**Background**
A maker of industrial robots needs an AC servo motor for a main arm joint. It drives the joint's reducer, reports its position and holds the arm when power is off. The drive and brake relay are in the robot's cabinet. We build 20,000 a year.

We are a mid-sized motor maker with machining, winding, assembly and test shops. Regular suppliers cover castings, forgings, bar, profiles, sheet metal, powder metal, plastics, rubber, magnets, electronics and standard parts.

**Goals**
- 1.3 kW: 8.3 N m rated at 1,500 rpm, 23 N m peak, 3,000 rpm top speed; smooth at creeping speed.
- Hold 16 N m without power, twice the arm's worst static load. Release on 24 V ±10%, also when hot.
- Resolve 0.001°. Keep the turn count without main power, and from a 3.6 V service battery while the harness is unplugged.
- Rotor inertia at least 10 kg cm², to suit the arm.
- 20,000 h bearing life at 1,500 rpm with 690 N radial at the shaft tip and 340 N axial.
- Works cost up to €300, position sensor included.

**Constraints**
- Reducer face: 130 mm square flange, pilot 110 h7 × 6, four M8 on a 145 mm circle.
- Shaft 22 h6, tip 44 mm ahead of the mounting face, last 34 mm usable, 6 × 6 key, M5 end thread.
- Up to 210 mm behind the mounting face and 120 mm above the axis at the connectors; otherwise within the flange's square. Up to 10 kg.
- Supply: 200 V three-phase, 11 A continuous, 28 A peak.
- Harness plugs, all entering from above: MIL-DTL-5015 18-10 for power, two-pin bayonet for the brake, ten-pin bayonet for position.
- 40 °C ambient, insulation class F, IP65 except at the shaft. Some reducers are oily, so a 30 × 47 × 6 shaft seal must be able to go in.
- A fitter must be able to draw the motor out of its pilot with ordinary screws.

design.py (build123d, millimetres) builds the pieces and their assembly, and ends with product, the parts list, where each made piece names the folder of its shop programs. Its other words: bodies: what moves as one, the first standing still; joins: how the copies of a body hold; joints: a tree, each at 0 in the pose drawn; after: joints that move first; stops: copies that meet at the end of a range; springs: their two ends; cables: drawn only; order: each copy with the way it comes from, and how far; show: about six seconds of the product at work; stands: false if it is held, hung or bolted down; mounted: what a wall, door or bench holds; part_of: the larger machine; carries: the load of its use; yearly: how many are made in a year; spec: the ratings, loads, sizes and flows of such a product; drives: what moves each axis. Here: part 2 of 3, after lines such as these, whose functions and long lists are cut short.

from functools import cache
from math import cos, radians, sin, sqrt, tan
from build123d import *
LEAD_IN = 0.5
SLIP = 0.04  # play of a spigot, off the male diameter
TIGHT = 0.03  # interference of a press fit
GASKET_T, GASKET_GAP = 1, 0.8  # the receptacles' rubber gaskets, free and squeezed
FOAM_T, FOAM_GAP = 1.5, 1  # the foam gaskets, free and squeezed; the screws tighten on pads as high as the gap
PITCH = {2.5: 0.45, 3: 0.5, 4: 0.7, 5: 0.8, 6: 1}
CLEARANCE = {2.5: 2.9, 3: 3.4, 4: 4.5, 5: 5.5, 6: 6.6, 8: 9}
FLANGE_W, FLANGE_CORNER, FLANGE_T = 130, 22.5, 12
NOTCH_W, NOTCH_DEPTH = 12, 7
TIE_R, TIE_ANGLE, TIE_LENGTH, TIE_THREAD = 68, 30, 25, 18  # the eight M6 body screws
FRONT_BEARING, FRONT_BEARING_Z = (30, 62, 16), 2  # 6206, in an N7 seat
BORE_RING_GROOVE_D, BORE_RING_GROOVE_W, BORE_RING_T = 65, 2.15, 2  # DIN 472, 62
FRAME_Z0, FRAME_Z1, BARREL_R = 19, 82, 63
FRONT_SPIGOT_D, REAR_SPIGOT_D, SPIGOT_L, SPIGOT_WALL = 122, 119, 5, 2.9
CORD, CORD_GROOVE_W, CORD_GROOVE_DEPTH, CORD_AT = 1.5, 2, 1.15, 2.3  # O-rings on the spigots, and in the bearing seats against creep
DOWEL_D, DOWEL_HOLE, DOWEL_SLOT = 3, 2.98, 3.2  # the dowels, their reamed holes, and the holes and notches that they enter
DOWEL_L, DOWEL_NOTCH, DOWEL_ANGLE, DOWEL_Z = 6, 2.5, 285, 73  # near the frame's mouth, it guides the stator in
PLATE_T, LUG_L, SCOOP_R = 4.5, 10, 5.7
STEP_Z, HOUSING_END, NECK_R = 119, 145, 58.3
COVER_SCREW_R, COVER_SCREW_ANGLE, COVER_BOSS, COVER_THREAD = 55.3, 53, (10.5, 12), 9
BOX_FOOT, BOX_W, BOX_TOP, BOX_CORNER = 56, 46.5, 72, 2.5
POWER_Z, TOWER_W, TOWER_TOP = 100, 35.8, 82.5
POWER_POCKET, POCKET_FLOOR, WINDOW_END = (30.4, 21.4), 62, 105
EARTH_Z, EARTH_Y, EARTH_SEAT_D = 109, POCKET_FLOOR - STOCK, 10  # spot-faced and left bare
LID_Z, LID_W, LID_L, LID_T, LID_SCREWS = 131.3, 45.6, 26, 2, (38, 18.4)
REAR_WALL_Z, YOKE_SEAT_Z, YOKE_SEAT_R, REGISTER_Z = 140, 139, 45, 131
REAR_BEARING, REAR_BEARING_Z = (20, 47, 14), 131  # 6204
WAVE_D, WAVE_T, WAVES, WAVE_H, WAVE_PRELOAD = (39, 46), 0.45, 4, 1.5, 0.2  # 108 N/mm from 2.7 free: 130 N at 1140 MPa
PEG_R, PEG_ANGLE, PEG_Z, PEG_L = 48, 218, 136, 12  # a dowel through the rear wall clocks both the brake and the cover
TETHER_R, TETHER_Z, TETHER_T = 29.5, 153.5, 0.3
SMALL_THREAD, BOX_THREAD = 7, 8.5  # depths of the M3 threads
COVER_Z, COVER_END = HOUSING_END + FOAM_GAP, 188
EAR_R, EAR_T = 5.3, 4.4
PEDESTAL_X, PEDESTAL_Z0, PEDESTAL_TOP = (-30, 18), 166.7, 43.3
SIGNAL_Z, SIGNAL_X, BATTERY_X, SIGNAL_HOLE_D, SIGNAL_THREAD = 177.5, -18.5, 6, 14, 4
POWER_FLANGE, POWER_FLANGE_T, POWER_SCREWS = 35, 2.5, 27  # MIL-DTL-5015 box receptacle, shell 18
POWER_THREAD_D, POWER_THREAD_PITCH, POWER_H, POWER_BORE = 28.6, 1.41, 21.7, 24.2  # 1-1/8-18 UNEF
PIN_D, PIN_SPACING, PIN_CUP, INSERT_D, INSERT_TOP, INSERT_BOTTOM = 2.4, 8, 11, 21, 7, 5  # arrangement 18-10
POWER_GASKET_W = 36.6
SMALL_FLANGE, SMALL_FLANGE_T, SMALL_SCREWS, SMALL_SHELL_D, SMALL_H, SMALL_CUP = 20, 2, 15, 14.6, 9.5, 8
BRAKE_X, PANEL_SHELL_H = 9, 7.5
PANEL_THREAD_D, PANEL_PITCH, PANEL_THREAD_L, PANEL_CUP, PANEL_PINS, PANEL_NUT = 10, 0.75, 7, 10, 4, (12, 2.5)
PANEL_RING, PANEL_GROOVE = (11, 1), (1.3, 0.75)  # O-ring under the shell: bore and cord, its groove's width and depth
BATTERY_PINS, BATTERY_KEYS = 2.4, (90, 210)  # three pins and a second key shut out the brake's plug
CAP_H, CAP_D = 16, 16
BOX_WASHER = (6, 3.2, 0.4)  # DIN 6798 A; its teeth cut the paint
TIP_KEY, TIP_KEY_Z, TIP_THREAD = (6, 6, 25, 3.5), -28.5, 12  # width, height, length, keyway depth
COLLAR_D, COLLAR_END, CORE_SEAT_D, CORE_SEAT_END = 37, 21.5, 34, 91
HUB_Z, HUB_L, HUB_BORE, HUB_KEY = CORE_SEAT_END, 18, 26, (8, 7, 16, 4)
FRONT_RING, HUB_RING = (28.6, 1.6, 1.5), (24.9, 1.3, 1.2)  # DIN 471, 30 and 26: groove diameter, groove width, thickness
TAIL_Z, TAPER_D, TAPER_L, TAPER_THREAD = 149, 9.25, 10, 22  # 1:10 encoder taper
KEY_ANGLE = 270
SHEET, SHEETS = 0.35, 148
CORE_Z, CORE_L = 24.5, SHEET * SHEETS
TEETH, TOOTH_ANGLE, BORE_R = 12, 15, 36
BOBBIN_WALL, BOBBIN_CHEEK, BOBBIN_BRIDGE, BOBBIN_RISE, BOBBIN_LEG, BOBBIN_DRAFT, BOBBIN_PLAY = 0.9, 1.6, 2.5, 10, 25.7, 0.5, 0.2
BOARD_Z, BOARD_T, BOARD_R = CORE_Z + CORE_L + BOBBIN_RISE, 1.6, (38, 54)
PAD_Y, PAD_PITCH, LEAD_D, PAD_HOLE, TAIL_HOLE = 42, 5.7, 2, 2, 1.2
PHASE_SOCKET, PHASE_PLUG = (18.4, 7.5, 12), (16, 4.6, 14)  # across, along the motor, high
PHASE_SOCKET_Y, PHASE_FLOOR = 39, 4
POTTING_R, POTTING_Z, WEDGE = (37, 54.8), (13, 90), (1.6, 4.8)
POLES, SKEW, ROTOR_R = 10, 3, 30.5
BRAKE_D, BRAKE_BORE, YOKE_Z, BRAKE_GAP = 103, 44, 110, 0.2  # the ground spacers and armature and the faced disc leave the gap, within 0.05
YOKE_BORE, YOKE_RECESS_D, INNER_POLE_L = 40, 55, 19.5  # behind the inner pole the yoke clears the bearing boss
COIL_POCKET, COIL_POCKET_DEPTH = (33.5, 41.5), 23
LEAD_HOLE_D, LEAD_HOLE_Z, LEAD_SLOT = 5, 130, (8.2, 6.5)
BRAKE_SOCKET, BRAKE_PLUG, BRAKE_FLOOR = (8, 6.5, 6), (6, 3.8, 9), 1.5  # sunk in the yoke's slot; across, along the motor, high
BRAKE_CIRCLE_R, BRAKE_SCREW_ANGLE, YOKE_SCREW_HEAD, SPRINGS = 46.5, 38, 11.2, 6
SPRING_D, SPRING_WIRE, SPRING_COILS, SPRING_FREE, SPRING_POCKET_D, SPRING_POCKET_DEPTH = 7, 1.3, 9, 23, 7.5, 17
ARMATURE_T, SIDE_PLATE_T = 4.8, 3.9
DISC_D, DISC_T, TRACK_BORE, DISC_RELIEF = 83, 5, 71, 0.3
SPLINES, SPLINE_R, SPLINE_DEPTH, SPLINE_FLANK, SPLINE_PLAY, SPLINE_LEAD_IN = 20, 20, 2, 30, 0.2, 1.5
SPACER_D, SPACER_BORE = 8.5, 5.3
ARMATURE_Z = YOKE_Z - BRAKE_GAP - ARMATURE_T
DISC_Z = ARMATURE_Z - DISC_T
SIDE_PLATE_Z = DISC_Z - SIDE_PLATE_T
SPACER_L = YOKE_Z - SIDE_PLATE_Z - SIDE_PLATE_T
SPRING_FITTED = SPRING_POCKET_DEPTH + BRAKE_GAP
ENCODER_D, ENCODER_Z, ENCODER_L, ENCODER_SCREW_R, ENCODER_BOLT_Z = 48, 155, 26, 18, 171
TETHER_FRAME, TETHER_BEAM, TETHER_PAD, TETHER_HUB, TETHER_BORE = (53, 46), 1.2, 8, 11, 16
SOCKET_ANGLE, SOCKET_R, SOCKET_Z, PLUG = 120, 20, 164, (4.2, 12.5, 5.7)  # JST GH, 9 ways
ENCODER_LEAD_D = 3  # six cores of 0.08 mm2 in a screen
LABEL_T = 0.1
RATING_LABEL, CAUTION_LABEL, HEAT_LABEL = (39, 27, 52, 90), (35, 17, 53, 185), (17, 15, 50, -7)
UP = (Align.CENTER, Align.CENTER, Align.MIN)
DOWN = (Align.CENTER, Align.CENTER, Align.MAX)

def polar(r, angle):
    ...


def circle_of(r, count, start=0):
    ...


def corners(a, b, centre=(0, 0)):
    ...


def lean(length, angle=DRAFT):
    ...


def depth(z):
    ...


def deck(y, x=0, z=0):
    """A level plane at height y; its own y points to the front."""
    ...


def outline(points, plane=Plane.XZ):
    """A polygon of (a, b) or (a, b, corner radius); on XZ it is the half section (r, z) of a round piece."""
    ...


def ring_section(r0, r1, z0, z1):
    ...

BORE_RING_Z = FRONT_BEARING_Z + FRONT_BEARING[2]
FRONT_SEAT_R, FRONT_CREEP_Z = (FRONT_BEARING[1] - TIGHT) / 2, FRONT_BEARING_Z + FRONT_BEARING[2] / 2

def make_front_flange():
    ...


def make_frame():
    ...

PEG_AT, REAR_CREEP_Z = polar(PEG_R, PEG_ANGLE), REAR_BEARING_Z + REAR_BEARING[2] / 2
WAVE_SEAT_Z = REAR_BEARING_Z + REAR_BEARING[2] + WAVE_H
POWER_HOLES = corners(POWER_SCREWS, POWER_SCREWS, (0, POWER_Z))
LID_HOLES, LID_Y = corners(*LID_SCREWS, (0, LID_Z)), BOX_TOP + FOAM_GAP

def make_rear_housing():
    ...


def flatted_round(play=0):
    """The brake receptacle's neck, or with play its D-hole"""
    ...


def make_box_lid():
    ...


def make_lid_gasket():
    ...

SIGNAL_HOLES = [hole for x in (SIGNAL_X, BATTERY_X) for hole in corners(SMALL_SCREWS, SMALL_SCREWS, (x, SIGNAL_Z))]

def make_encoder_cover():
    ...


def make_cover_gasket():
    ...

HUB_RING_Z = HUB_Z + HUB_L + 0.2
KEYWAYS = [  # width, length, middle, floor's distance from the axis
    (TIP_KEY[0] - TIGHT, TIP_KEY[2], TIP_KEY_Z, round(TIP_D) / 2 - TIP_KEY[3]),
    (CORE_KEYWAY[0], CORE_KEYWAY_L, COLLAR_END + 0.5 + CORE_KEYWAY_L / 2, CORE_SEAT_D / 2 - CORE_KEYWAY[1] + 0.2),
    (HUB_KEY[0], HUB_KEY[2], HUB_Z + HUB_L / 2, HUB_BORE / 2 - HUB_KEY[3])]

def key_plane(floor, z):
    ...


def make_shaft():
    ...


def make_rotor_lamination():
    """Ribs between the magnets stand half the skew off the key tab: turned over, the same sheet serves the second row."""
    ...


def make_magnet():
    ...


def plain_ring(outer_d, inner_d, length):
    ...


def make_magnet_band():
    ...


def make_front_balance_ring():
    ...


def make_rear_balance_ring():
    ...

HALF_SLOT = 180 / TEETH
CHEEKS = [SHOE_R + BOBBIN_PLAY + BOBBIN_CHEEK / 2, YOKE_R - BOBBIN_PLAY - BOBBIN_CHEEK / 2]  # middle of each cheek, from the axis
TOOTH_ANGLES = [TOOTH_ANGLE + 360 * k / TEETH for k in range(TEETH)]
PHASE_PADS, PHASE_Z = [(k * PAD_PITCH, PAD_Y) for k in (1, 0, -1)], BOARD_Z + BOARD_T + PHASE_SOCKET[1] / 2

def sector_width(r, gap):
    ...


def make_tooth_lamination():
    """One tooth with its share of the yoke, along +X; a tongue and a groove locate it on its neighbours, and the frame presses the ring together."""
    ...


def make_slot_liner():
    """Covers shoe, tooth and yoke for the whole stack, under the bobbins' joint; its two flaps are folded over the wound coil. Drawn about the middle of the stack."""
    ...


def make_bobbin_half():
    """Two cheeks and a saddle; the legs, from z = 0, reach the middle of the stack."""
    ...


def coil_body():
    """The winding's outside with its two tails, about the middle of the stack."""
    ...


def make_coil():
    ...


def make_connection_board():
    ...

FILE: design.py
def make_stator_potting():
    """Resin, cast under vacuum round both end turns and the board and joined through the slots' mouths; its film between wires, bobbins and liners is not drawn"""
    (r0, r1), (z0, z1) = POTTING_R, POTTING_Z
    with BuildPart() as p:
        revolve(ring_section(r0, r1, z0, CORE_Z), Axis.Z)
        revolve(ring_section(r0, r1, CORE_Z + CORE_L, z1), Axis.Z)
        with BuildSketch(depth(CORE_Z)):
            with PolarLocations(r0 + WEDGE[0] / 2 + 0.05, TEETH, TOOTH_ANGLE + HALF_SLOT):
                Rectangle(*WEDGE)
        extrude(amount=CORE_L)
        with Locations((0, 0, CORE_Z + CORE_L / 2)):
            with PolarLocations(0, TEETH, TOOTH_ANGLE):
                add(coil_body(), mode=Mode.SUBTRACT)
                for r in CHEEKS:
                    with Locations((r, 0)):
                        Box(BOBBIN_CHEEK, sector_width(r - BOBBIN_CHEEK / 2, 0.3), CORE_L + 2 * BOBBIN_RISE, mode=Mode.SUBTRACT)
        revolve(ring_section(*BOARD_R, BOARD_Z, BOARD_Z + BOARD_T), Axis.Z, mode=Mode.SUBTRACT)
        # The mould keeps the phase socket and its mouth free
        with Locations((0, PHASE_SOCKET_Y, BOARD_Z + BOARD_T)):
            Box(PHASE_SOCKET[0], r1, z1, align=(Align.CENTER, Align.MIN, Align.MIN), mode=Mode.SUBTRACT)
    return p.part


# ---------------------------------------------------------------- brake
YOKE_L = YOKE_SEAT_Z - YOKE_Z
YOKE_D = BRAKE_D - SLIP
BRAKE_COIL_SECTION = (COIL_POCKET[0] + 0.3, COIL_POCKET[1] - 0.3, 1, COIL_POCKET_DEPTH - 0.3)  # 1000 turns of 0.375 wire in 20 layers, 37 ohms
BRAKE_SCREWS = circle_of(BRAKE_CIRCLE_R, 3, BRAKE_SCREW_ANGLE)
SPRING_SEATS = circle_of(BRAKE_CIRCLE_R, SPRINGS, BRAKE_SCREW_ANGLE - 180 / SPRINGS)
SLOT_FLOOR = YOKE_D / 2 - LEAD_SLOT[1]
YOKE_PEG_DEPTH = YOKE_SEAT_Z - PEG_Z + 1


def lead_slot(z0, z1):
    with BuildPart() as p:
        with BuildSketch(depth(z0)):
            with Locations((0, YOKE_D / 2)):
                RectangleRounded(LEAD_SLOT[0], 2 * LEAD_SLOT[1], 0.5)
        extrude(amount=z1 - z0)
    return p.part


def make_brake_yoke():
    r, bore, recess = YOKE_D / 2, YOKE_BORE / 2, YOKE_RECESS_D / 2
    with BuildPart() as p:
        revolve(outline([(bore, 0), (r, 0), (r, YOKE_L - LEAD_IN), (r - LEAD_IN, YOKE_L), (recess, YOKE_L), (recess, INNER_POLE_L), (bore, INNER_POLE_L)]), Axis.Z)
        add(lead_slot(0, YOKE_L), mode=Mode.SUBTRACT)
        revolve(ring_section(*COIL_POCKET, 0, COIL_POCKET_DEPTH), Axis.Z, mode=Mode.SUBTRACT)
        with Locations(*SPRING_SEATS):
            Cylinder(SPRING_POCKET_D / 2, SPRING_POCKET_DEPTH, align=UP, mode=Mode.SUBTRACT)
        with Locations(*BRAKE_SCREWS):
            Cylinder(2.5, YOKE_L, align=UP, mode=Mode.SUBTRACT)
        with Locations(deck(COIL_POCKET[1] - 2, z=LEAD_HOLE_Z - YOKE_Z)):
            Cylinder(LEAD_HOLE_D / 2, r, align=UP, mode=Mode.SUBTRACT)
        with Locations((*PEG_AT, YOKE_L)):
            Cylinder(DOWEL_SLOT / 2, YOKE_PEG_DEPTH, align=DOWN, mode=Mode.SUBTRACT)
    return p.part


def make_brake_coil():
    with BuildPart() as p:
        revolve(ring_section(*BRAKE_COIL_SECTION), Axis.Z)
    return p.part


def make_brake_potting():
    with BuildPart() as p:
        revolve(ring_section(*COIL_POCKET, 0.5, COIL_POCKET_DEPTH), Axis.Z)
        revolve(ring_section(*BRAKE_COIL_SECTION), Axis.Z, mode=Mode.SUBTRACT)
        with Locations(deck(COIL_POCKET[1] - 2, z=LEAD_HOLE_Z - YOKE_Z)):
            Cylinder(LEAD_HOLE_D / 2, 5, align=UP, mode=Mode.SUBTRACT)
    return p.part


def make_lead_grommet():
    return plain_ring(LEAD_HOLE_D + 0.3, LEAD_HOLE_D - 2, SLOT_FLOOR - COIL_POCKET[1])


def make_brake_armature():
    with BuildPart() as p:
        with BuildSketch():
            Circle(BRAKE_D / 2)
            Circle(BRAKE_BORE / 2, mode=Mode.SUBTRACT)
            with PolarLocations(BRAKE_CIRCLE_R + 5, 3, BRAKE_SCREW_ANGLE):
                SlotCenterToCenter(10, SPACER_D + 0.3, mode=Mode.SUBTRACT)
        extrude(amount=ARMATURE_T)
    return p.part


def make_brake_side_plate():
    with BuildPart() as p:
        with BuildSketch():
            Circle(BRAKE_D / 2)
            Circle(BRAKE_BORE / 2, mode=Mode.SUBTRACT)
            with Locations(*BRAKE_SCREWS):
                Circle(CLEARANCE[5] / 2, mode=Mode.SUBTRACT)
        extrude(amount=SIDE_PLATE_T)
    return p.part


def spline(play=0):
    """The hub's teeth; with play on flanks, tips and roots, the disc's hole."""
    root, tip = SPLINE_R - SPLINE_DEPTH / 2 + play, SPLINE_R + SPLINE_DEPTH / 2 + play
    half = SPLINE_R * sin(radians(90 / SPLINES)) + play / 2
    flank = [(SPLINE_R + k * SPLINE_DEPTH, half - k * lean(SPLINE_DEPTH, SPLINE_FLANK)) for k in (-1, 1)]
    with BuildSketch() as s:
        with PolarLocations(0, SPLINES, KEY_ANGLE):
            Polygon(*[(x, -y) for x, y in flank], *flank[::-1], align=None)
        Circle(root)
        Circle(tip, mode=Mode.INTERSECT)
    return s.sketch


@cache
def disc_blank(stock=0):
    """The web stands back from both friction tracks."""
    r, track, back = DISC_D / 2, TRACK_BORE / 2, DISC_RELIEF
    with BuildPart() as p:
        revolve(outline([
            (0, back), (track - back, back), (track + stock, -stock), (r, -stock),
            (r, DISC_T + stock), (track + stock, DISC_T + stock), (track - back, DISC_T - back), (0, DISC_T - back)]), Axis.Z)
        extrude(spline(SPLINE_PLAY), DISC_T, mode=Mode.SUBTRACT)
    return p.part


def make_brake_disc():
    """One piece of friction compound, so that no glue line lies in the air gap's stack and the spline bears over the web's whole thickness."""
    with BuildPart() as p:
        add(disc_blank())
    return p.part


def hub_hole(bore):
    w, h, _, sunk = HUB_KEY
    with BuildSketch() as s:
        Circle(bore / 2)
        with Locations(Rot(0, 0, KEY_ANGLE)):
            Rectangle(HUB_BORE / 2 + h - sunk + 0.3, w + 0.1, align=(Align.MIN, Align.CENTER))
    return s.sketch


@cache
def hub_blank():
    """The teeth's lead-in finds the disc."""
    tip, foot = SPLINE_R + SPLINE_DEPTH / 2, HUB_L - SPLINE_LEAD_IN
    with BuildPart() as p:
        extrude(spline(), HUB_L)
        revolve(outline([(tip - SPLINE_LEAD_IN, HUB_L), (tip, foot), (tip + 1, foot), (tip + 1, HUB_L)]), Axis.Z, mode=Mode.SUBTRACT)
    return p.part


def make_brake_hub():
    with BuildPart() as p:
        add(hub_blank())
        extrude(hub_hole(HUB_BORE), HUB_L, mode=Mode.SUBTRACT)
    return p.part


def make_brake_spacer():
    return plain_ring(SPACER_D, SPACER_BORE, SPACER_L)


def make_brake_spring():
    return plain_ring(SPRING_D, SPRING_D - 2 * SPRING_WIRE, SPRING_FITTED)


# ---------------------------------------------------------------- encoder
def make_encoder_spring_plate():
    """Two pads go to the housing and two to the encoder, each on a pair of thin beams from a stiff cross: 1700 N m/rad round the axis, but only 125 N/mm across it.

    It lies flat and unstressed at rest, and presses on nothing."""
    (w, h), pad, hub = (side / 2 for side in TETHER_FRAME), TETHER_PAD / 2, TETHER_HUB
    with BuildPart() as p:
        with BuildSketch() as s:
            Rectangle(*TETHER_FRAME)
            for turn, edge, length in ((0, w - TETHER_BEAM, h - 5), (90, h - TETHER_BEAM, w - 6.5)):
                half = [(hub, hub / 2), (edge - 2, length), (edge, length)]
                with PolarLocations(0, 2, turn):
                    Polygon(*[(x, -y) for x, y in half], *half[::-1], align=None, mode=Mode.SUBTRACT)
            for turn, inner, outer in ((0, w - TETHER_BEAM, TETHER_R + pad), (90, ENCODER_SCREW_R - pad, h)):
                with PolarLocations((inner + outer) / 2, 2, turn):
                    Rectangle(outer - inner, TETHER_PAD)
            fillet(s.vertices(), 0.8)
            Circle(TETHER_BORE / 2, mode=Mode.SUBTRACT)
            with Locations(*circle_of(TETHER_R, 2), *circle_of(ENCODER_SCREW_R, 2, 90)):
                Circle(CLEARANCE[3] / 2, mode=Mode.SUBTRACT)
        extrude(amount=TETHER_T)
    return p.part


def make_encoder_body():
    with BuildPart() as p:
        with Locations((0, 0, ENCODER_Z)):
            Cylinder(ENCODER_D / 2, ENCODER_L, align=UP)
        chamfer(p.edges().filter_by(GeomType.CIRCLE), 0.8)
        with Locations((0, 0, ENCODER_Z)):
            Cylinder(7.03, ENCODER_L, align=UP, mode=Mode.SUBTRACT)
            with PolarLocations(TETHER_R - 2, 2):
                Cylinder(5, ENCODER_L, align=UP, mode=Mode.SUBTRACT)
        with Locations((0, 0, TETHER_Z + TETHER_T)):
            with PolarLocations(ENCODER_SCREW_R, 2, 90):
                Cylinder(3.2, 2, align=UP)
                Cylinder(1.5, SMALL_THREAD, align=UP, mode=Mode.SUBTRACT)
        # The socket lies in a notch of the cap
        with Locations(Rot(0, 0, SOCKET_ANGLE) * Pos(SOCKET_R, 0, SOCKET_Z)):
            with Locations((1, 0)):
                Box(10, PLUG[1] + 5, ENCODER_L, align=UP, mode=Mode.SUBTRACT)
            with Locations((0, 0, -PLUG[2] / 2)):
                add(make_encoder_plug(PLUG[1] - TIGHT), mode=Mode.SUBTRACT)
    return p.part


def make_encoder_shaft():
    small = TAIL_Z - TAPER_L + 1
    with BuildPart() as p:
        revolve(outline([(2.65, small), (TAPER_D / 2 - (TAIL_Z - small) / 20, small), (TAPER_D / 2 + 0.1, TAIL_Z + 2), (7, TAIL_Z + 2), (7, ENCODER_BOLT_Z), (2.65, ENCODER_BOLT_Z)]), Axis.Z)
    return p.part


def make_encoder_plug(width=PLUG[1]):
    with BuildPart() as p:
        Box(PLUG[0], width, PLUG[2], align=UP)
        with Locations((PLUG[0] / 2, 2)):
            Box(1.6, 2, PLUG[2], align=UP)
    return p.part


# ---------------------------------------------------------------- receptacles
POWER_PINS = corners(PIN_SPACING, PIN_SPACING)


def square_flange(w, corner, pitch, hole, t, bore=0):
    with BuildPart() as p:
        with BuildSketch():
            RectangleRounded(w, w, corner)
            with Locations(*corners(pitch, pitch)):
                Circle(hole / 2, mode=Mode.SUBTRACT)
            if bore:
                Circle(bore / 2, mode=Mode.SUBTRACT)
        extrude(amount=t)
    return p.part


def make_power_receptacle():
    r, bore = POWER_THREAD_D / 2, POWER_BORE / 2
    crests = [POWER_FLANGE_T + 3 + k * POWER_THREAD_PITCH for k in range(10)]
    thread = [point for z in crests for point in ((r - 0.75, z - 0.65), (r, z - 0.1), (r, z + 0.1), (r - 0.75, z + 0.65))]
    with BuildPart() as p:
        add(square_flange(POWER_FLANGE, 4, POWER_SCREWS, CLEARANCE[3], POWER_FLANGE_T, INSERT_D))
        revolve(outline([
            (INSERT_D / 2 - 1, -INSERT_BOTTOM), (INSERT_D / 2 - 1, -INSERT_BOTTOM - 1), (bore, -INSERT_BOTTOM - 1), (bore, 0),
            (r - 0.75, 0), *thread, (r - 0.75, POWER_H - 0.5), (r - 1.2, POWER_H), (bore, POWER_H), (bore, INSERT_TOP + 1),
            (INSERT_D / 2 - 1, INSERT_TOP + 1), (INSERT_D / 2 - 1, INSERT_TOP), (INSERT_D / 2, INSERT_TOP), (INSERT_D / 2, -INSERT_BOTTOM)]), Axis.Z)
        with Locations((0, bore, INSERT_TOP)):
            Box(2.2, 2.2, POWER_H - INSERT_TOP - 2, align=UP)
    return p.part


def make_power_insert():
    with BuildPart() as p:
        with BuildSketch(depth(-INSERT_BOTTOM)):
            Circle(INSERT_D / 2)
            with Locations(*POWER_PINS):
                Circle(PIN_D / 2, mode=Mode.SUBTRACT)
        extrude(amount=INSERT_BOTTOM + INSERT_TOP)
    return p.part


def make_power_pin():
    r, tip = PIN_D / 2, POWER_H - 1.7
    with BuildPart() as p:
        revolve(outline([(0, 3 - PIN_CUP), (r, 3 - PIN_CUP), (r, -PIN_CUP), (r + 0.4, -PIN_CUP), (r + 0.4, -INSERT_BOTTOM), (r, -INSERT_BOTTOM),
                         (r, INSERT_TOP), (r + 0.4, INSERT_TOP), (r, INSERT_TOP + 1), (r, tip, r - 0.1), (0, tip)]), Axis.Z)
    return p.part


def make_power_gasket():
    return square_flange(POWER_GASKET_W, 4, POWER_SCREWS, CLEARANCE[3], GASKET_T, POWER_BORE + 2)


def small_shell(base, top, body_d, body_end, pins, cup, keys=(90,)):
    """The bayonet shell of a small round receptacle, with its keys, pins and solder cups."""
    r = SMALL_SHELL_D / 2
    with BuildPart() as p:
        revolve(outline([(0, -body_end), (body_d / 2, -body_end), (body_d / 2, 0), (r, 0), (r, top - 0.4), (r - 0.4, top), (r - 1.3, top), (r - 1.3, base), (0, base)]), Axis.Z)
        with Locations(*[Rot(0, 0, angle) * Pos(r - 1.3, 0, base) for angle in keys]):
            Box(1.4, 1.6, top - base - 1, align=UP)
        with Locations(*[(x, y, -cup) for x, y in pins]):
            Cylinder(0.5, cup + top - 2, align=UP)
    return p.part


def flange_receptacle(pins, keys=(90,)):
    with BuildPart() as p:
        add(square_flange(SMALL_FLANGE, 2, SMALL_SCREWS, CLEARANCE[2.5], SMALL_FLANGE_T))
        add(small_shell(SMALL_FLANGE_T, SMALL_H, SIGNAL_HOLE_D - 2, SMALL_CUP - 3, pins, SMALL_CUP, keys))
    return p.part


def make_encoder_receptacle():
    return flange_receptacle([(x, y) for y, xs in ((2.4, (-2.4, 0, 2.4)), (0, (-3.6, -1.2, 1.2, 3.6)), (-2.4, (-2.4, 0, 2.4))) for x in xs])


def make_battery_receptacle():
    return flange_receptacle([*circle_of(BATTERY_PINS, 2), (0, -BATTERY_PINS)], BATTERY_KEYS)


def make_small_gasket():
    return square_flange(SMALL_FLANGE + 0.4, 2, SMALL_SCREWS, CLEARANCE[2.5], GASKET_T, SIGNAL_HOLE_D)


def make_brake_receptacle():
    with BuildPart() as p:
        add(small_shell(2, PANEL_SHELL_H, PANEL_THREAD_D, PANEL_THREAD_L, circle_of(PANEL_PINS / 2, 2), PANEL_CUP))
        revolve(ring_section(PANEL_RING[0] / 2, PANEL_RING[0] / 2 + PANEL_GROOVE[0], 0, PANEL_GROOVE[1]), Axis.Z, mode=Mode.SUBTRACT)
        with BuildSketch():
            Circle(PANEL_THREAD_D / 2 + 0.2)
            add(flatted_round(), mode=Mode.SUBTRACT)
        extrude(amount=-PANEL_THREAD_L, mode=Mode.SUBTRACT)
    return p.part


def keyed_plug(size, less=0):
    """A crimp plug with a key on its rear side"""
    width, length, height = size
    with BuildPart() as p:
        Box(width - less, length, height, align=UP)
        chamfer(p.edges().group_by(Axis.Z)[0], 0.4)
        with Locations((width / 4, -length / 2, 1)):
            Box(1.5, 1.4, height - 1, align=UP)
    return p.part


def keyed_socket(size, plug, floor):
    """The socket of such a plug, with its mouth up"""
    with BuildPart() as p:
        Box(*size, align=UP)
        with Locations((0, 0, floor)):
            add(keyed_plug(plug, TIGHT), mode=Mode.SUBTRACT)
    return p.part


def make_phase_socket():
    with BuildPart() as p:
        add(keyed_socket(PHASE_SOCKET, PHASE_PLUG, PHASE_FLOOR))
        with BuildSketch(Plane.XZ.offset(-PHASE_SOCKET[1] / 2)):
            with Locations(*[(x, y - PHASE_SOCKET_Y) for x, y in PHASE_PADS]):
                Circle(PAD_HOLE / 2 - 0.1)
        extrude(amount=-BOARD_T)
    return p.part


def make_box_washer():
    outside, bore, t = BOX_WASHER
    with BuildPart() as p:
        with BuildSketch():
            Circle(outside / 2)
            Circle(bore / 2, mode=Mode.SUBTRACT)
            with PolarLocations(outside / 2, 9):
                Rectangle(1, 0.4, mode=Mode.SUBTRACT)
        extrude(amount=t)
    return p.part


def make_receptacle_nut():
    with BuildPart() as p:
        with BuildSketch():
            RegularPolygon(PANEL_NUT[0] / 2, 6, major_radius=False)
            Circle(PANEL_THREAD_D / 2, mode=Mode.SUBTRACT)
        extrude(amount=PANEL_NUT[1])
    return p.part


def make_dust_cap():
    r, bore = CAP_D / 2, SMALL_SHELL_D / 2 - 0.25
    seat = SMALL_H - SMALL_FLANGE_T + 1
    with BuildPart() as p:
        revolve(outline([(bore, 0), (r, 0), (r - 0.2, CAP_H, 5), (0, CAP_H), (0, CAP_H - 1.5), (bore - 1, CAP_H - 1.5, 3.5), (bore - 1, seat), (bore, seat)]), Axis.Z)
    return p.part


def make_earth_terminal():
    with BuildPart() as p:
        with BuildSketch():
            Circle(3.6)
            with Locations((0, 4.2)):
                Rectangle(3, 4)
            Circle(2.15, mode=Mode.SUBTRACT)
        extrude(amount=0.8)
        with BuildSketch(Plane.XZ.offset(-8.3)):
            with Locations((0, 1.8)):
                Circle(1.8)
                Circle(LEAD_D / 2 + 0.05, mode=Mode.SUBTRACT)
        extrude(amount=3.6)
    return p.part


# ---------------------------------------------------------------- labels
def label(size, triangle=False):
    length, width, z, angle = size
    with BuildPart() as p:
        with BuildSketch(Plane((0, 0, z), x_dir=(0, 0, 1), z_dir=(*polar(1, angle), 0))) as s:
            if triangle:
                Polygon((-length / 2, width / 2), (0, -width / 2), (length / 2, width / 2), align=None)
            else:
                Rectangle(length, width)
            fillet(s.vertices(), 0.8)
        extrude(amount=BARREL_R + 1)
        revolve(ring_section(BARREL_R, BARREL_R + LABEL_T, FRAME_Z0, FRAME_Z1), Axis.Z, mode=Mode.INTERSECT)
    return p.part


def make_rating_label():
    return label(RATING_LABEL)


def make_caution_label():
    return label(CAUTION_LABEL)


def make_heat_label():
    return label(HEAT_LABEL, triangle=True)


# ---------------------------------------------------------------- standard parts
def socket_screw(d, length):
    """ISO 4762."""
    head, key = {3: (5.5, 2.5), 4: (7, 3), 5: (8.5, 4), 6: (10, 5)}[d]
    with BuildPart() as p:
        revolve(outline([(0, -length), (0.38 * d, -length), (d / 2, 0.12 * d - length), (d / 2, 0), (head / 2, 0), (head / 2, 0.9 * d), (head / 2 - d / 12, d), (0, d)]), Axis.Z)
        with BuildSketch(depth(d)):
            RegularPolygon(key / 2, 6, major_radius=False)
        extrude(amount=-0.55 * d, mode=Mode.SUBTRACT)
    return p.part


def pan_screw(d, length):
    """ISO 7045."""
    head, h = {2.5: (5, 2.1), 3: (5.6, 2.4), 4: (8, 3.1)}[d]
    with BuildPart() as p:
        revolve(outline([(0, -length), (0.38 * d, -length), (d / 2, 0.12 * d - length), (d / 2, 0), (head / 2, 0), (head / 2, h, 0.6 * h), (0, h)]), Axis.Z)
        with BuildSketch(depth(h)):
            Rectangle(d, d / 4)
            Rectangle(d / 4, d)
        extrude(amount=-0.6 * h, mode=Mode.SUBTRACT)
    return p.part


def make_yoke_screw():
    """ISO 10642 M5 x 12."""
    with BuildPart() as p:
        revolve(outline([(0, -12), (2, -12), (2.5, -11.5), (2.5, 2.5 - YOKE_SCREW_HEAD / 2), (YOKE_SCREW_HEAD / 2, 0), (0, 0)]), Axis.Z)
        with BuildSketch():
            RegularPolygon(1.5, 6, major_radius=False)
        extrude(amount=-2.2, mode=Mode.SUBTRACT)
    return p.part


def bearing_inner(size):
    bore, _, w = size
    r, out = bore / 2, bore / 2 + 4.3
    with BuildPart() as p:
        revolve(outline([(r, 0, 0.8), (out, 0), (out, w), (r, w, 0.8)]), Axis.Z)
        with Locations((0, 0, w / 2)):
            Torus(out + 2.5, 4, mode=Mode.SUBTRACT)
    return p.part


def bearing_outer(size):
    """The outer ring with its two seals and the track of its balls."""
    bore, outside, w = size
    r, lip, race = outside / 2, bore / 2 + 4.35, outside / 2 - 4
    with BuildPart() as p:
        revolve(outline([(race, 0), (r, 0, 0.8), (r, w, 0.8), (race, w), (race, w - 0.4), (lip + 1, w - 0.4),
            (lip + 1, w - 2), (lip, w - 2), (lip, 2), (lip + 1, 2), (lip + 1, 0.4), (race, 0.4)]), Axis.Z)
        with Locations((0, 0, w / 2)):
            Torus(lip + 2.45, 3.95)
    return p.part


def retaining_ring(groove_d, t, band):
    """DIN 471 if the band stands outward from the groove's floor, DIN 472 if it is negative."""
    r = groove_d / 2
    with BuildPart() as p:
        with BuildSketch():
            Circle(max(r, r + band))
            Circle(min(r, r + band), mode=Mode.SUBTRACT)
            eyes = [polar(r + 0.75 * band, 90 + side * 12) for side in (1, -1)]
            with Locations(*eyes):
                Circle(0.7 * abs(band))
            with Locations(*eyes):
                Circle(1, mode=Mode.SUBTRACT)
            Polygon((0, 0), polar(2 * r, 85), polar(2 * r, 95), align=None, mode=Mode.SUBTRACT)
        extrude(amount=t)
    return p.part


def make_wave_washer():
    rise = (WAVE_H + WAVE_PRELOAD - WAVE_T) / 2
    rims = [Edge.make_spline([(*polar(d / 2, a), rise * (1 + cos(radians(WAVES * a)))) for a in range(0, 360, 15)], periodic=True) for d in WAVE_D]
    with BuildPart() as p:
        add(Solid.extrude(Face.make_surface_from_curves(*rims), (0, 0, WAVE_T)))
    return p.part


def o_ring(bore, cord=CORD):
    with BuildPart() as p:
        Torus((bore + cord) / 2, cord / 2)
    return p.part


def parallel_key(size):
    """DIN 6885 A."""
    w, h, length, _ = size
    with BuildPart() as p:
        with BuildSketch():
            SlotOverall(length, w)
        extrude(amount=h)
        chamfer(p.edges().group_by(Axis.Z)[0] + p.edges().group_by(Axis.Z)[-1], 0.3)
    return p.part


def dowel(length):
    """ISO 2338."""
    with BuildPart() as p:
        Cylinder(DOWEL_D / 2, length, align=UP)
        chamfer(p.edges().filter_by(GeomType.CIRCLE), 0.3)
    return p.part


# ---------------------------------------------------------------- places
MOTOR = Location(Plane((0, 0, FLANGE_W / 2), x_dir=(-1, 0, 0), z_dir=(0, 1, 0)))
OVER = Rot(0, 180, 0)
FRONT, REAR, ABOVE, BELOW = [0, -1, 0], [0, 1, 0], [0, 0, 1], [0, 0, -1]
POWER_Y, SMALL_Y = TOWER_TOP + GASKET_GAP, PEDESTAL_TOP + GASKET_GAP
SQUEEZE, FOAM_SQUEEZE = (GASKET_T - GASKET_GAP) / 2, (FOAM_T - FOAM_GAP) / 2
BOX_SEATS = [*[(x, LID_Y + LID_T, z) for x, z in LID_HOLES], *[(x, POWER_Y + POWER_FLANGE_T, z) for x, z in POWER_HOLES]]
PHASE_PLUG_Y, BRAKE_PLUG_Y = PHASE_SOCKET_Y + PHASE_FLOOR, SLOT_FLOOR + BRAKE_FLOOR
ROWS = [(CORE_Z, SKEW / 2), (CORE_Z + CORE_L / 2, -SKEW / 2)]


def on_axis(z, turn=0):
    return MOTOR * Pos(0, 0, z) * Rot(0, 0, turn)


def on_top(x, y, z):
    return MOTOR * Location(deck(y, x, z))


def point(x, y, z):
    return [-x, z, y + FLANGE_W / 2]


def way(x, y, z):
    return [-x, z, y]


if __name__ == "__main__":
    tooth, sheet, bobbin, coil, magnet = make_tooth_lamination(), make_rotor_lamination(), make_bobbin_half(), make_coil(), make_magnet()
    body_screw, brake_screw, cover_screw, plate_screw = socket_screw(6, TIE_LENGTH), socket_screw(5, 25), socket_screw(4, 12), socket_screw(3, 6)
    box_screw, box_washer, small_screw, small_gasket = pan_screw(3, 10), make_box_washer(), pan_screw(2.5, 6), make_small_gasket()

    liner, spacer, spring, pin, yoke_screw = make_slot_liner(), make_brake_spacer(), make_brake_spring(), make_power_pin(), make_yoke_screw()
    assembly = Compound(children=[
        MOTOR * make_front_flange(),  # Front flange-1
        MOTOR * make_frame(),  # Frame-1
        MOTOR * make_rear_housing(),  # Rear housing-1
        MOTOR * make_encoder_cover(),  # Encoder cover-1
        *[MOTOR * Pos(x, y, NOTCH_DEPTH) * OVER * body_screw for x, y in circle_of(TIE_R, 4, TIE_ANGLE)],  # Body screw
        *[MOTOR * Pos(x, y, FRAME_Z1 + LUG_L) * body_screw for x, y in circle_of(TIE_R, 4, TIE_ANGLE)],  # Body screw
        on_axis(FRAME_Z0 - CORD_AT) * o_ring(FRONT_SPIGOT_D - 2.5),  # Front O-ring-1
        on_axis(FRAME_Z1 - CORD_AT) * o_ring(REAR_SPIGOT_D - 2.5),  # Rear O-ring-1
        *[on_axis(CORE_Z + i * SHEET, a) * tooth for a in TOOTH_ANGLES for i in range(SHEETS)],  # Tooth lamination
        *[on_axis(CORE_Z + CORE_L / 2, a) * Rot(turn, 0, 0) * liner for a in TOOTH_ANGLES for turn in (0, 180)],  # Slot liner
        *[on_axis(CORE_Z + BOBBIN_LEG, a) * Rot(180, 0, 0) * bobbin for a in TOOTH_ANGLES],  # Bobbin half
        *[on_axis(CORE_Z + CORE_L - BOBBIN_LEG, a) * bobbin for a in TOOTH_ANGLES],  # Bobbin half
        *[on_axis(CORE_Z + CORE_L / 2, a) * coil for a in TOOTH_ANGLES],  # Coil
        on_axis(BOARD_Z) * make_connection_board(),  # Connection board-1
        on_top(0, PHASE_SOCKET_Y, PHASE_Z) * make_phase_socket(),  # Phase socket-1
        on_top(0, PHASE_PLUG_Y, PHASE_Z) * keyed_plug(PHASE_PLUG),  # Phase plug-1
        MOTOR * make_stator_potting(),  # Stator potting-1
        on_axis(DOWEL_Z, DOWEL_ANGLE) * Pos(BARREL_R - DOWEL_L - 0.3, 0) * Rot(0, 90, 0) * dowel(DOWEL_L),  # Stator dowel-1
        MOTOR * Pos(*PEG_AT, PEG_Z) * dowel(PEG_L),  # Housing dowel-1
        MOTOR * make_shaft(),  # Shaft-1
        MOTOR * Location(key_plane(KEYWAYS[0][3], TIP_KEY_Z)) * parallel_key(TIP_KEY),  # Output key-1
        on_axis(COLLAR_END) * make_front_balance_ring(),  # Front balance ring-1
        *[on_axis(CORE_Z + i * SHEET) * sheet for i in range(SHEETS // 2)],  # Rotor lamination
        *[on_axis(CORE_Z + (i + 1) * SHEET) * OVER * sheet for i in range(SHEETS // 2, SHEETS)],  # Rotor lamination
        on_axis(CORE_Z + CORE_L) * make_rear_balance_ring(),  # Rear balance ring-1
        *[on_axis(z, KEY_ANGLE + skew + 360 * (k + 0.5) / POLES) * magnet for z, skew in ROWS for k in range(POLES)],  # Magnet
        on_axis(CORE_Z) * make_magnet_band(),  # Magnet band-1
        on_axis(FRONT_BEARING_Z) * bearing_outer(FRONT_BEARING),  # Front bearing outer ring-1
        on_axis(FRONT_BEARING_Z) * bearing_inner(FRONT_BEARING),  # Front bearing inner ring-1
        on_axis(FRONT_CREEP_Z) * o_ring(FRONT_BEARING[1] - 0.5),  # Front creep ring-1
        on_axis(BORE_RING_Z) * retaining_ring(BORE_RING_GROOVE_D, BORE_RING_T, -5.5),  # Bore retaining ring-1
        on_axis(FRONT_BEARING_Z - FRONT_RING[2], 180) * retaining_ring(FRONT_RING[0], FRONT_RING[2], 3.2),  # Shaft retaining ring-1
        on_axis(REAR_BEARING_Z) * bearing_outer(REAR_BEARING),  # Rear bearing outer ring-1
        on_axis(REAR_BEARING_Z) * bearing_inner(REAR_BEARING),  # Rear bearing inner ring-1
        on_axis(REAR_CREEP_Z) * o_ring(REAR_BEARING[1] - 0.5),  # Rear creep ring-1
        on_axis(WAVE_SEAT_Z - WAVE_H - WAVE_PRELOAD / 2) * make_wave_washer(),  # Wave washer-1
        MOTOR * Location(key_plane(KEYWAYS[2][3], KEYWAYS[2][2])) * parallel_key(HUB_KEY),  # Hub key-1
        on_axis(HUB_Z) * make_brake_hub(),  # Brake hub-1
        on_axis(HUB_RING_Z) * retaining_ring(HUB_RING[0], HUB_RING[2], 3),  # Hub retaining ring-1
        on_axis(YOKE_Z) * make_brake_yoke(),  # Brake yoke-1
        on_axis(YOKE_Z) * make_brake_coil(),  # Brake coil-1
        on_axis(YOKE_Z) * make_brake_potting(),  # Brake potting-1
        on_top(0, COIL_POCKET[1], LEAD_HOLE_Z) * make_lead_grommet(),  # Lead grommet-1
        on_top(0, SLOT_FLOOR, LEAD_HOLE_Z) * keyed_socket(BRAKE_SOCKET, BRAKE_PLUG, BRAKE_FLOOR),  # Brake socket-1
        on_top(0, BRAKE_PLUG_Y, LEAD_HOLE_Z) * keyed_plug(BRAKE_PLUG),  # Brake plug-1
        *[MOTOR * Pos(x, y, YOKE_Z - BRAKE_GAP) * spring for x, y in SPRING_SEATS],  # Brake spring
        on_axis(ARMATURE_Z) * make_brake_armature(),  # Brake armature-1
        on_axis(DISC_Z) * make_brake_disc(),  # Brake disc-1
        *[MOTOR * Pos(x, y, YOKE_Z - SPACER_L) * spacer for x, y in BRAKE_SCREWS],  # Brake spacer
        on_axis(SIDE_PLATE_Z) * make_brake_side_plate(),  # Brake side plate-1
        *[MOTOR * Pos(x, y, SIDE_PLATE_Z) * OVER * brake_screw for x, y in BRAKE_SCREWS],  # Brake screw
        *[MOTOR * Pos(x, y, HOUSING_END) * yoke_screw for x, y in BRAKE_SCREWS],  # Yoke screw
        MOTOR * make_encoder_body(),  # Encoder body-1
        MOTOR * make_encoder_shaft(),  # Encoder shaft-1
        on_axis(ENCODER_BOLT_Z) * socket_screw(5, 40),  # Encoder bolt-1
        on_axis(TETHER_Z) * make_encoder_spring_plate(),  # Encoder spring plate-1
        *[MOTOR * Pos(x, y, TETHER_Z) * OVER * plate_screw for x, y in circle_of(ENCODER_SCREW_R, 2, 90)],  # Spring plate screw
        *[MOTOR * Pos(x, y, TETHER_Z + TETHER_T) * plate_screw for x, y in circle_of(TETHER_R, 2)],  # Spring plate screw
        on_axis(SOCKET_Z - PLUG[2] / 2, SOCKET_ANGLE) * Pos(SOCKET_R, 0) * make_encoder_plug(),  # Encoder plug-1
        on_axis(HOUSING_END - FOAM_SQUEEZE) * make_cover_gasket(),  # Cover gasket-1
        *[MOTOR * Pos(x, y, COVER_Z + EAR_T) * cover_screw for x, y in circle_of(COVER_SCREW_R, 4, COVER_SCREW_ANGLE)],  # Cover screw
        *[on_top(x, PEDESTAL_TOP - SQUEEZE, SIGNAL_Z) * small_gasket for x in (SIGNAL_X, BATTERY_X)],  # Small gasket
        on_top(SIGNAL_X, SMALL_Y, SIGNAL_Z) * make_encoder_receptacle(),  # Encoder receptacle-1
        on_top(BATTERY_X, SMALL_Y, SIGNAL_Z) * make_battery_receptacle(),  # Battery receptacle-1
        *[on_top(x, SMALL_Y + SMALL_FLANGE_T, z) * small_screw for x, z in SIGNAL_HOLES],  # Small receptacle screw
        on_top(BATTERY_X, SMALL_Y + SMALL_FLANGE_T, SIGNAL_Z) * make_dust_cap(),  # Dust cap-1
        on_top(0, BOX_TOP - FOAM_SQUEEZE, LID_Z) * make_lid_gasket(),  # Lid gasket-1
        on_top(0, LID_Y, LID_Z) * make_box_lid(),  # Box lid-1
        on_top(BRAKE_X, LID_Y + LID_T, LID_Z) * make_brake_receptacle(),  # Brake receptacle-1
        on_top(BRAKE_X, LID_Y + LID_T + PANEL_GROOVE[1] / 2, LID_Z) * o_ring(*PANEL_RING),  # Receptacle O-ring-1
        on_top(BRAKE_X, LID_Y - PANEL_NUT[1], LID_Z) * make_receptacle_nut(),  # Receptacle nut-1
        on_top(0, EARTH_Y, EARTH_Z) * make_earth_terminal(),  # Earth terminal-1
        on_top(0, EARTH_Y + 0.8, EARTH_Z) * plain_ring(9, 4.3, 0.5),  # Earth washer-1
        on_top(0, EARTH_Y + 1.3, EARTH_Z) * pan_screw(4, 8),  # Earth screw-1
        on_top(0, TOWER_TOP - SQUEEZE, POWER_Z) * make_power_gasket(),  # Power gasket-1
        on_top(0, POWER_Y, POWER_Z) * make_power_receptacle(),  # Power receptacle-1
        on_top(0, POWER_Y, POWER_Z) * make_power_insert(),  # Power insert-1
        *[on_top(0, POWER_Y, POWER_Z) * Pos(x, y) * pin for x, y in POWER_PINS],  # Power pin
        *[on_top(*seat) * box_washer for seat in BOX_SEATS],  # Box washer
        *[on_top(x, y + BOX_WASHER[2], z) * box_screw for x, y, z in BOX_SEATS],  # Box screw
        MOTOR * make_rating_label(),  # Rating label-1
        MOTOR * make_caution_label(),  # Caution label-1
        MOTOR * make_heat_label(),  # Heat label-1
    ])


# ---------------------------------------------------------------- product
def copies(name, count, first=1):
    return [f"{name}-{first + k}" for k in range(count)]


def put(names, side=None, travel=0, **words):
    step = {"put": [names] if isinstance(names, str) else names, **words}
    return {**step, "from": side, "travel": travel} if side else step


def made(folder, material, finish, **words):
    return {"folder": folder, "material": material, "finish": finish, **words}


def bought(name, finish, material=None, grams=None, **words):
    return {"bought": name, "finish": finish, **({"material": material} if material else {}), **({"grams": grams} if grams else {}), **words}


def thread(male, d, pitch, start, end):
    return {"male": male, "d": d, "pitch": pitch, "from": list(start), "to": list(end)}


def lead(d, colour, *path):
    """A wire along a polygon in the motor's coordinates, each corner rounded to a radius of three diameters and a little more."""
    r, places = 3.1 * d, [Vector(place) for place in path]
    ways = [(b - a).normalized() for a, b in zip(places, places[1:])]
    stations = [(places[0], ways[0])]
    for corner, u, v in zip(places[1:], ways, ways[1:]):
        half = radians(u.get_angle(v)) / 2
        stations += [(corner - u * r * tan(half), u), (corner + (v - u).normalized() * r * (1 / cos(half) - 1), (u + v).normalized()), (corner + v * r * tan(half), v)]
    return {"d": d, "finish": f"{colour} plastic", "through": [["stator", point(*place), way(*heading)] for place, heading in (*stations, (places[-1], ways[-1]))]}


def box_loop(lane, turn_z, pin):
    """Aft past the earth screw, round in the box's tunnel and back, one layer higher, to a power pin."""
    pin_x, pin_z = pin
    return [(lane, LOW_LANE, turn_z), (-lane, HIGH_LANE, turn_z), (-lane, HIGH_LANE, pin_z + 8.5), (pin_x, HIGH_LANE, pin_z), (pin_x, CUP_Y, pin_z)]


def phase_lead(colour, pad, lane, turn_z, pin):
    x = pad[0]
    return lead(LEAD_D, colour, (x, PHASE_PLUG_Y + PHASE_PLUG[2], PHASE_Z), (x, LOW_LANE, PHASE_Z), (lane, LOW_LANE, POWER_Z + 2), *box_loop(lane, turn_z, pin))


def earth_lead(lane, turn_z, pin):
    """Out of its terminal, round over the phase leads, and into the tunnel with them."""
    y, z, side = EARTH_Y + 1.8, EARTH_Z - 14.7, 12.8
    return lead(LEAD_D, "green", (0, y, EARTH_Z - 6), (0, y, z), (side, y + 5.5, z), (side, y, POWER_Z + 4), (lane, LOW_LANE, EARTH_Z - 0.5), *box_loop(lane, turn_z, pin))


def coil_lead(side):
    """From the brake coil through the grommet to its socket."""
    return lead(1.2, "yellow", *[(side * 0.7, y, LEAD_HOLE_Z) for y in (BRAKE_COIL_SECTION[1], SLOT_FLOOR)])


def brake_lead(side):
    """From its plug up through the window, and once round in the tunnel under the lid."""
    x, y, pin_x, turn_z = side * 1.25, BOX_FOOT + 4.3 + side * 0.7, BRAKE_X + side * PANEL_PINS / 2, HOUSING_END - 2
    return lead(
        1.2, "yellow", (x, BRAKE_PLUG_Y + BRAKE_PLUG[2], LEAD_HOLE_Z), (x, y, LEAD_HOLE_Z), (x - 10, y, LID_Z + 4), (x - 10, y, turn_z),
        (pin_x, y, turn_z), (pin_x, y, LID_Z), (pin_x, LID_Y + LID_T - PANEL_CUP, LID_Z))


def round_encoder(r, z, angles):
    return [(*polar(r, a), z) for a in angles]


def encoder_lead():
    start, top = polar(SOCKET_R, SOCKET_ANGLE + 4), ENCODER_Z + ENCODER_L + ENCODER_LEAD_D / 2 + 0.5
    return lead(
        ENCODER_LEAD_D, "grey", (*start, PLUG_END), (*start, top), *round_encoder(32, top, (80,)), *round_encoder(32, SIGNAL_Z, range(30, -211, -60)),
        (SIGNAL_X, SMALL_Y - SMALL_CUP - 9, SIGNAL_Z), (SIGNAL_X, SMALL_Y - SMALL_CUP, SIGNAL_Z))


def battery_lead(colour, side):
    start, z, pin_x, pin_y = polar(SOCKET_R, SOCKET_ANGLE - 9 - 2 * side), PLUG_END + 5 - side * 0.7, BATTERY_X + side * BATTERY_PINS, SMALL_Y - SMALL_CUP
    return lead(
        0.9, colour, (*start, PLUG_END), (*start, z), *round_encoder(30, z, range(105, -196, -60)), *round_encoder(32, z + 3, (105,)),
        (pin_x, pin_y - 4.5 - side, SIGNAL_Z), (pin_x, pin_y, SIGNAL_Z))


def tooth_steps(k):
    stack = TOOTH_STACKS[k]
    return {"group": f"tooth {k + 1}", "steps": [
        put(stack[0]), *[put(name, REAR, 2) for name in stack[1:]], put(copies("Slot liner", 2, 2 * k + 1), REAR, 55),
        put(f"Bobbin half-{k + 1}", FRONT, 30), put(f"Bobbin half-{TEETH + k + 1}", REAR, 30), put(f"Coil-{k + 1}", in_place="wound")]}


def box_screw_steps(first):
    """Four screws, each with its washer captive."""
    groups = [{"group": f"box screw {k}", "steps": [put(f"Box screw-{k}"), put(f"Box washer-{k}", BELOW, 12)]} for k in range(first, first + 4)]
    return [step for group in groups for step in (group, put("@" + group["group"], ABOVE, 30))]


BLACK = "#202224 paint"
POWER_UNIT = "MS3102E18-10P box receptacle, 4 pins, 23 A 500 V"
ENCODER_UNIT = "absolute encoder 48 mm, 20 bit, multi-turn, serial, 5 V 0.15 A, 1:10 taper shaft"
FRONT_UNIT = "deep-groove ball bearing 6206-2RS C3, 30 x 62 x 16"
REAR_UNIT = "deep-groove ball bearing 6204-2RS C3, 20 x 47 x 14"
PANEL_THREAD = [thread(True, PANEL_THREAD_D, PANEL_PITCH, (0, 0, 0), (0, 0, -PANEL_THREAD_L))]
TOOTH_STACKS = [copies("Tooth lamination", SHEETS, 1 + k * SHEETS) for k in range(TEETH)]
ROTOR_STACK, MAGNETS = copies("Rotor lamination", SHEETS), copies("Magnet", 2 * POLES)
CUP_Y, LOW_LANE, HIGH_LANE = POWER_Y - PIN_CUP + 3, POCKET_FLOOR + 1.3, POCKET_FLOOR + 4.3
PIN_X, FRONT_PIN_Z, REAR_PIN_Z = PIN_SPACING / 2, POWER_Z - PIN_SPACING / 2, POWER_Z + PIN_SPACING / 2
PLUG_END = SOCKET_Z + PLUG[2] / 2
ENCODER_THREADS = [thread(False, 3, PITCH[3], (x, y, TETHER_Z + TETHER_T), (x, y, TETHER_Z + TETHER_T + SMALL_THREAD)) for x, y in circle_of(ENCODER_SCREW_R, 2, 90)]

product = {
    "name": "AC servo motor, 1.3 kW, with brake and absolute encoder",
    "yearly": 20000,
    "pieces": {
        "Front flange": made("front_flange", "aluminium A380", "aluminium", inside=BLACK),  # painted black all over but for its bright machined faces
        "Frame": made("frame", "aluminium 6063-T6", BLACK),
        "Rear housing": made("rear_housing", "aluminium A380", BLACK),
        "Encoder cover": made("encoder_cover", "aluminium A380", BLACK),
        "Box lid": made("box_lid", "aluminium 5052-H32", BLACK),
        "Lid gasket": made("lid_gasket", "foam", "black rubber"),  # closed-cell silicone sponge
        "Cover gasket": made("cover_gasket", "foam", "black rubber"),  # closed-cell silicone sponge
        "Tooth lamination": made("tooth_lamination", "electrical steel M270-35A", "steel"),
        "Bobbin half": made("bobbin_half", "PPS-GF40", "#e6dfc8 plastic"),
        "Connection board": made("connection_board", "FR4", "green plastic"),
        "Shaft": made("shaft", "alloy steel 42CrMo4", "steel"),
        "Rotor lamination": made("rotor_lamination", "electrical steel M270-35A", "steel"),
        "Front balance ring": made("front_balance_ring", "stainless steel 304", "stainless steel"),
        "Rear balance ring": made("rear_balance_ring", "sintered stainless steel", "stainless steel"),
        "Brake yoke": made("brake_yoke", "sintered steel", "steel"),  # soft magnetic iron, without carbon
        "Brake armature": made("brake_armature", "mild steel S235", "steel"),
        "Brake side plate": made("brake_side_plate", "mild steel S235", "steel"),
        "Brake disc": made("brake_disc", "bakelite", "#6b5a45 plastic"),  # fibre-filled phenolic friction compound
        "Brake hub": made("brake_hub", "sintered steel", "steel"),
        "Brake spacer": made("brake_spacer", "sintered steel", "steel"),
        "Brake spring": made("brake_spring", "spring steel", "steel"),
        "Encoder spring plate": made("encoder_spring_plate", "stainless spring steel 301", "stainless steel", flexible=True),
        "Coil": bought("enamelled copper wire 0.85 mm, class H, 64 turns", "copper", "copper", 51),
        "Slot liner": bought("aramid slot insulation paper 0.18, class H, cut and creased", "#e8dcb0 plastic", "aramid paper", 0.35),
        "Stator potting": bought("heat-conducting epoxy potting resin, class F", "#3a3530 plastic", "epoxy", 125),
        "Magnet": bought("sintered NdFeB arc magnet, grade 42UH, nickel plated", "nickel", "NdFeB", 14),
        "Magnet band": bought("glass fibre banding tape with epoxy, class H", "#cfc9a0 plastic", "glass fibre", 7),
        "Brake coil": bought("enamelled copper wire 0.375 mm, 1000 turns, brake coil 24 V 15.7 W", "copper", "copper", 233),
        "Brake potting": bought("epoxy potting resin, class F", "#3a3530 plastic", "epoxy", 8),
        "Lead grommet": bought("silicone grommet sleeve 5.3 x 3", "white rubber", "silicone", 0.12),
        "Brake socket": bought("keyed socket, 2 ways, 2.5 mm pitch, 3 A, 150 C", "white plastic", "PPS-GF40", 0.4),
        "Brake plug": bought("keyed latching crimp plug, 2 ways, 2.5 mm pitch, 3 A, 150 C", "white plastic", "PPS-GF40", 0.4),
        "Phase socket": bought("keyed right-angle board socket, 3 ways, 5.7 mm pitch, 23 A (30 A peak) 600 V, 150 C", "black plastic", "PPS-GF40", 3),
        "Phase plug": bought("keyed latching crimp plug, 3 ways, 5.7 mm pitch, 23 A (30 A peak) 600 V, 150 C", "black plastic", "PPS-GF40", 2.5),
        "Front bearing outer ring": bought(FRONT_UNIT, "steel", "bearing steel 100Cr6", 140),
        "Front bearing inner ring": bought(FRONT_UNIT, "steel", "bearing steel 100Cr6", 58),
        "Rear bearing outer ring": bought(REAR_UNIT, "steel", "bearing steel 100Cr6", 75),
        "Rear bearing inner ring": bought(REAR_UNIT, "steel", "bearing steel 100Cr6", 31),
        "Bore retaining ring": bought("circlip DIN 472, 62 x 2", "blackened steel", "spring steel", 13, flexible=True),
        "Shaft retaining ring": bought("circlip DIN 471, 30 x 1.5", "steel", "spring steel", 3.3, flexible=True),
        "Hub retaining ring": bought("circlip DIN 471, 26 x 1.2", "blackened steel", "spring steel", 2, flexible=True),
        "Wave washer": bought("bearing preload wave washer 46 x 39 x 0.45, 4 waves, 2.7 free, 130 N at 1.5", "blackened steel", "spring steel", 1.7, flexible=True),
        "Front O-ring": bought("ORING 119.5x1.5", "black rubber", "rubber FKM"),
        "Rear O-ring": bought("ORING 116.5x1.5", "black rubber", "rubber FKM"),
        "Front creep ring": bought("ORING 61.5x1.5", "black rubber", "rubber FKM"),
        "Rear creep ring": bought("ORING 46.5x1.5", "black rubber", "rubber FKM"),
        "Receptacle O-ring": bought("ORING 11x1", "black rubber", "rubber FKM"),
        "Output key": bought("DIN 6885 A parallel key 6 x 6 x 25", "steel", "steel C45", 7),
        "Hub key": bought("DIN 6885 A parallel key 8 x 7 x 16", "steel", "steel C45", 6),
        "Stator dowel": bought("ISO2338 3x6", "blackened steel"),
        "Housing dowel": bought("ISO2338 3x12", "steel"),
        "Encoder body": bought(ENCODER_UNIT, "#55565a paint", "aluminium", 65, threads=ENCODER_THREADS),
        "Encoder shaft": bought(ENCODER_UNIT, "stainless steel", "stainless steel 303", 24),
        "Encoder plug": bought("JST GHR-09V-S latching crimp plug, 9 ways, 1.25 mm pitch", "white plastic", "PBT-GF30", 0.3),
        "Power receptacle": bought(POWER_UNIT, "#1b1c1e paint", "aluminium", 20),
        "Power insert": bought(POWER_UNIT, "black plastic", "bakelite", 6),
        "Power pin": bought(POWER_UNIT, "chrome", "brass C360", 1.3),
        "Power gasket": bought("flange gasket for shell 18 receptacle", "#33363a rubber", "rubber NBR", 0.8),
        "Encoder receptacle": bought("bayonet flange receptacle, 10 pins, 3 A, IP67", "black plastic", "PBT-GF30", 6),
        "Battery receptacle": bought("bayonet flange receptacle for the battery, 3 pins, two keys, 3 A, IP67", "black plastic", "PBT-GF30", 5),
        "Small gasket": bought("flange gasket for 20 mm receptacle", "black rubber", "rubber NBR", 0.3),
        "Brake receptacle": bought("bayonet panel receptacle, 2 pins, 5 A, IP67, M10 x 0.75 with a flat", "black plastic", "PBT-GF30", 3, threads=PANEL_THREAD),
        "Receptacle nut": bought("panel nut M10 x 0.75, 12 across flats", "nickel", "brass C360", 1, threads=[thread(False, PANEL_THREAD_D, PANEL_PITCH, (0, 0, 0), (0, 0, PANEL_NUT[1]))]),
        "Dust cap": bought("dust cap for 15 mm receptacle", "black rubber", "rubber NBR", 1.2),
        "Earth terminal": bought("crimp ring terminal M4, 1.5 mm2, for the earth lead", "tin", "copper", 0.4),
        "Earth washer": bought("DIN137 M4", "zinc steel"),
        "Box washer": bought("captive toothed lock washer DIN 6798 A 3.2", "zinc steel", "spring steel", 0.05),
        # All screws but the earth and box screws go in with thread locker, which is not drawn
        "Body screw": bought("ISO4762 M6x25", "blackened steel"),
        "Brake screw": bought("ISO4762 M5x25", "blackened steel"),
        "Yoke screw": bought("ISO10642 M5x12", "blackened steel"),
        "Encoder bolt": bought("ISO4762 M5x40", "blackened steel"),
        "Spring plate screw": bought("ISO4762 M3x6", "zinc steel"),
        "Cover screw": bought("ISO4762 M4x12", "blackened steel"),
        "Small receptacle screw": bought("ISO7045 M2.5x6", "zinc steel"),
        "Box screw": bought("ISO7045 M3x10", "zinc steel"),
        "Earth screw": bought("ISO7045 M4x8", "zinc steel"),
        "Rating label": bought("self-adhesive polyester label 39 x 27", "#e4e8ec plastic", "PET", 0.15),
        "Caution label": bought("self-adhesive polyester label 35 x 17", "#d5d8dc plastic", "PET", 0.1),
        "Heat label": bought("self-adhesive warning triangle, 17", "#e3c52c plastic", "PET", 0.02),
    },
    "bodies": {
        "stator": ["Frame-1"],
        # The friction disc turns with the rotor, and also floats along the hub's spline by half the brake's gap
        "rotor": [
            "Shaft-1", "Output key-1", "Front balance ring-1", "Rear balance ring-1", *ROTOR_STACK, *MAGNETS, "Magnet band-1", "Front bearing inner ring-1", "Rear bearing inner ring-1",
            "Shaft retaining ring-1", "Hub key-1", "Brake hub-1", "Hub retaining ring-1", "Brake disc-1", "Encoder shaft-1", "Encoder bolt-1"],
        "armature": ["Brake armature-1"],
    },
    "joins": [
        *[[a, b, "glue"] for stack in (*TOOTH_STACKS, ROTOR_STACK) for a, b in zip(stack, stack[1:])],
        # The shrink fit holds the ring of teeth. It is bonded as well: the cold core is coated with a slow epoxy, and enters the hot frame with 0.19 of play
        *[[stack[0], "Frame-1", "glue"] for stack in TOOTH_STACKS],
        *[[name, "Stator potting-1", "glue"] for name in copies("Slot liner", 2 * TEETH)],
        *[[f"Coil-{k % TEETH + 1}", f"Bobbin half-{k + 1}", "tie"] for k in range(2 * TEETH)],
        *[[name, "Connection board-1", "solder"] for name in (*copies("Coil", TEETH), "Phase socket-1")],
        *[[name, "Stator potting-1", "glue"] for name in copies("Coil", TEETH)],
        *[[stack[0], "Stator potting-1", "glue"] for stack in TOOTH_STACKS],
        ["Stator dowel-1", "Frame-1", "press"], ["Housing dowel-1", "Rear housing-1", "press"], ["Front bearing outer ring-1", "Front flange-1", "press"],
        *[[name, "Shaft-1", "glue"] for name in ("Front balance ring-1", ROTOR_STACK[0], "Rear balance ring-1", "Brake hub-1")],
        *[[name, ROTOR_STACK[0 if k < POLES else -1], "glue"] for k, name in enumerate(MAGNETS)],
        # The band is wound over all the magnets and cured there
        ["Magnet band-1", "Magnet-1", "tie"],
        ["Front bearing inner ring-1", "Shaft-1", "press"], ["Rear bearing inner ring-1", "Shaft-1", "press"],
        ["Output key-1", "Shaft-1", "press"],
        ["Lead grommet-1", "Brake yoke-1", "press"], ["Brake coil-1", "Brake potting-1", "glue"], ["Brake potting-1", "Brake yoke-1", "glue"],
        ["Brake socket-1", "Brake yoke-1", "glue"],
        # Each plug is also held by its own latch, which is not drawn
        ["Encoder plug-1", "Encoder body-1", "press"], ["Phase plug-1", "Phase socket-1", "press"], ["Brake plug-1", "Brake socket-1", "press"],
        ["Dust cap-1", "Battery receptacle-1", "press"],
        *[[name, "Frame-1", "glue"] for name in ("Rating label-1", "Caution label-1", "Heat label-1")],
    ],
    "joints": [
        {"name": "shaft", "type": "hinge", "on": "stator", "moves": "rotor", "at": point(0, 0, FRONT_BEARING_Z + FRONT_BEARING[2] / 2), "axis": FRONT, "after": {"brake": BRAKE_GAP}},
        {"name": "brake", "type": "slide", "on": "stator", "moves": "armature", "at": point(0, 0, ARMATURE_Z), "axis": REAR, "range": [0, BRAKE_GAP]},
    ],
    "stops": [
        {"joint": "brake", "at": 0, "between": ["Brake armature-1", "Brake disc-1"]},
        {"joint": "brake", "at": BRAKE_GAP, "between": ["Brake armature-1", "Brake yoke-1"]},
    ],
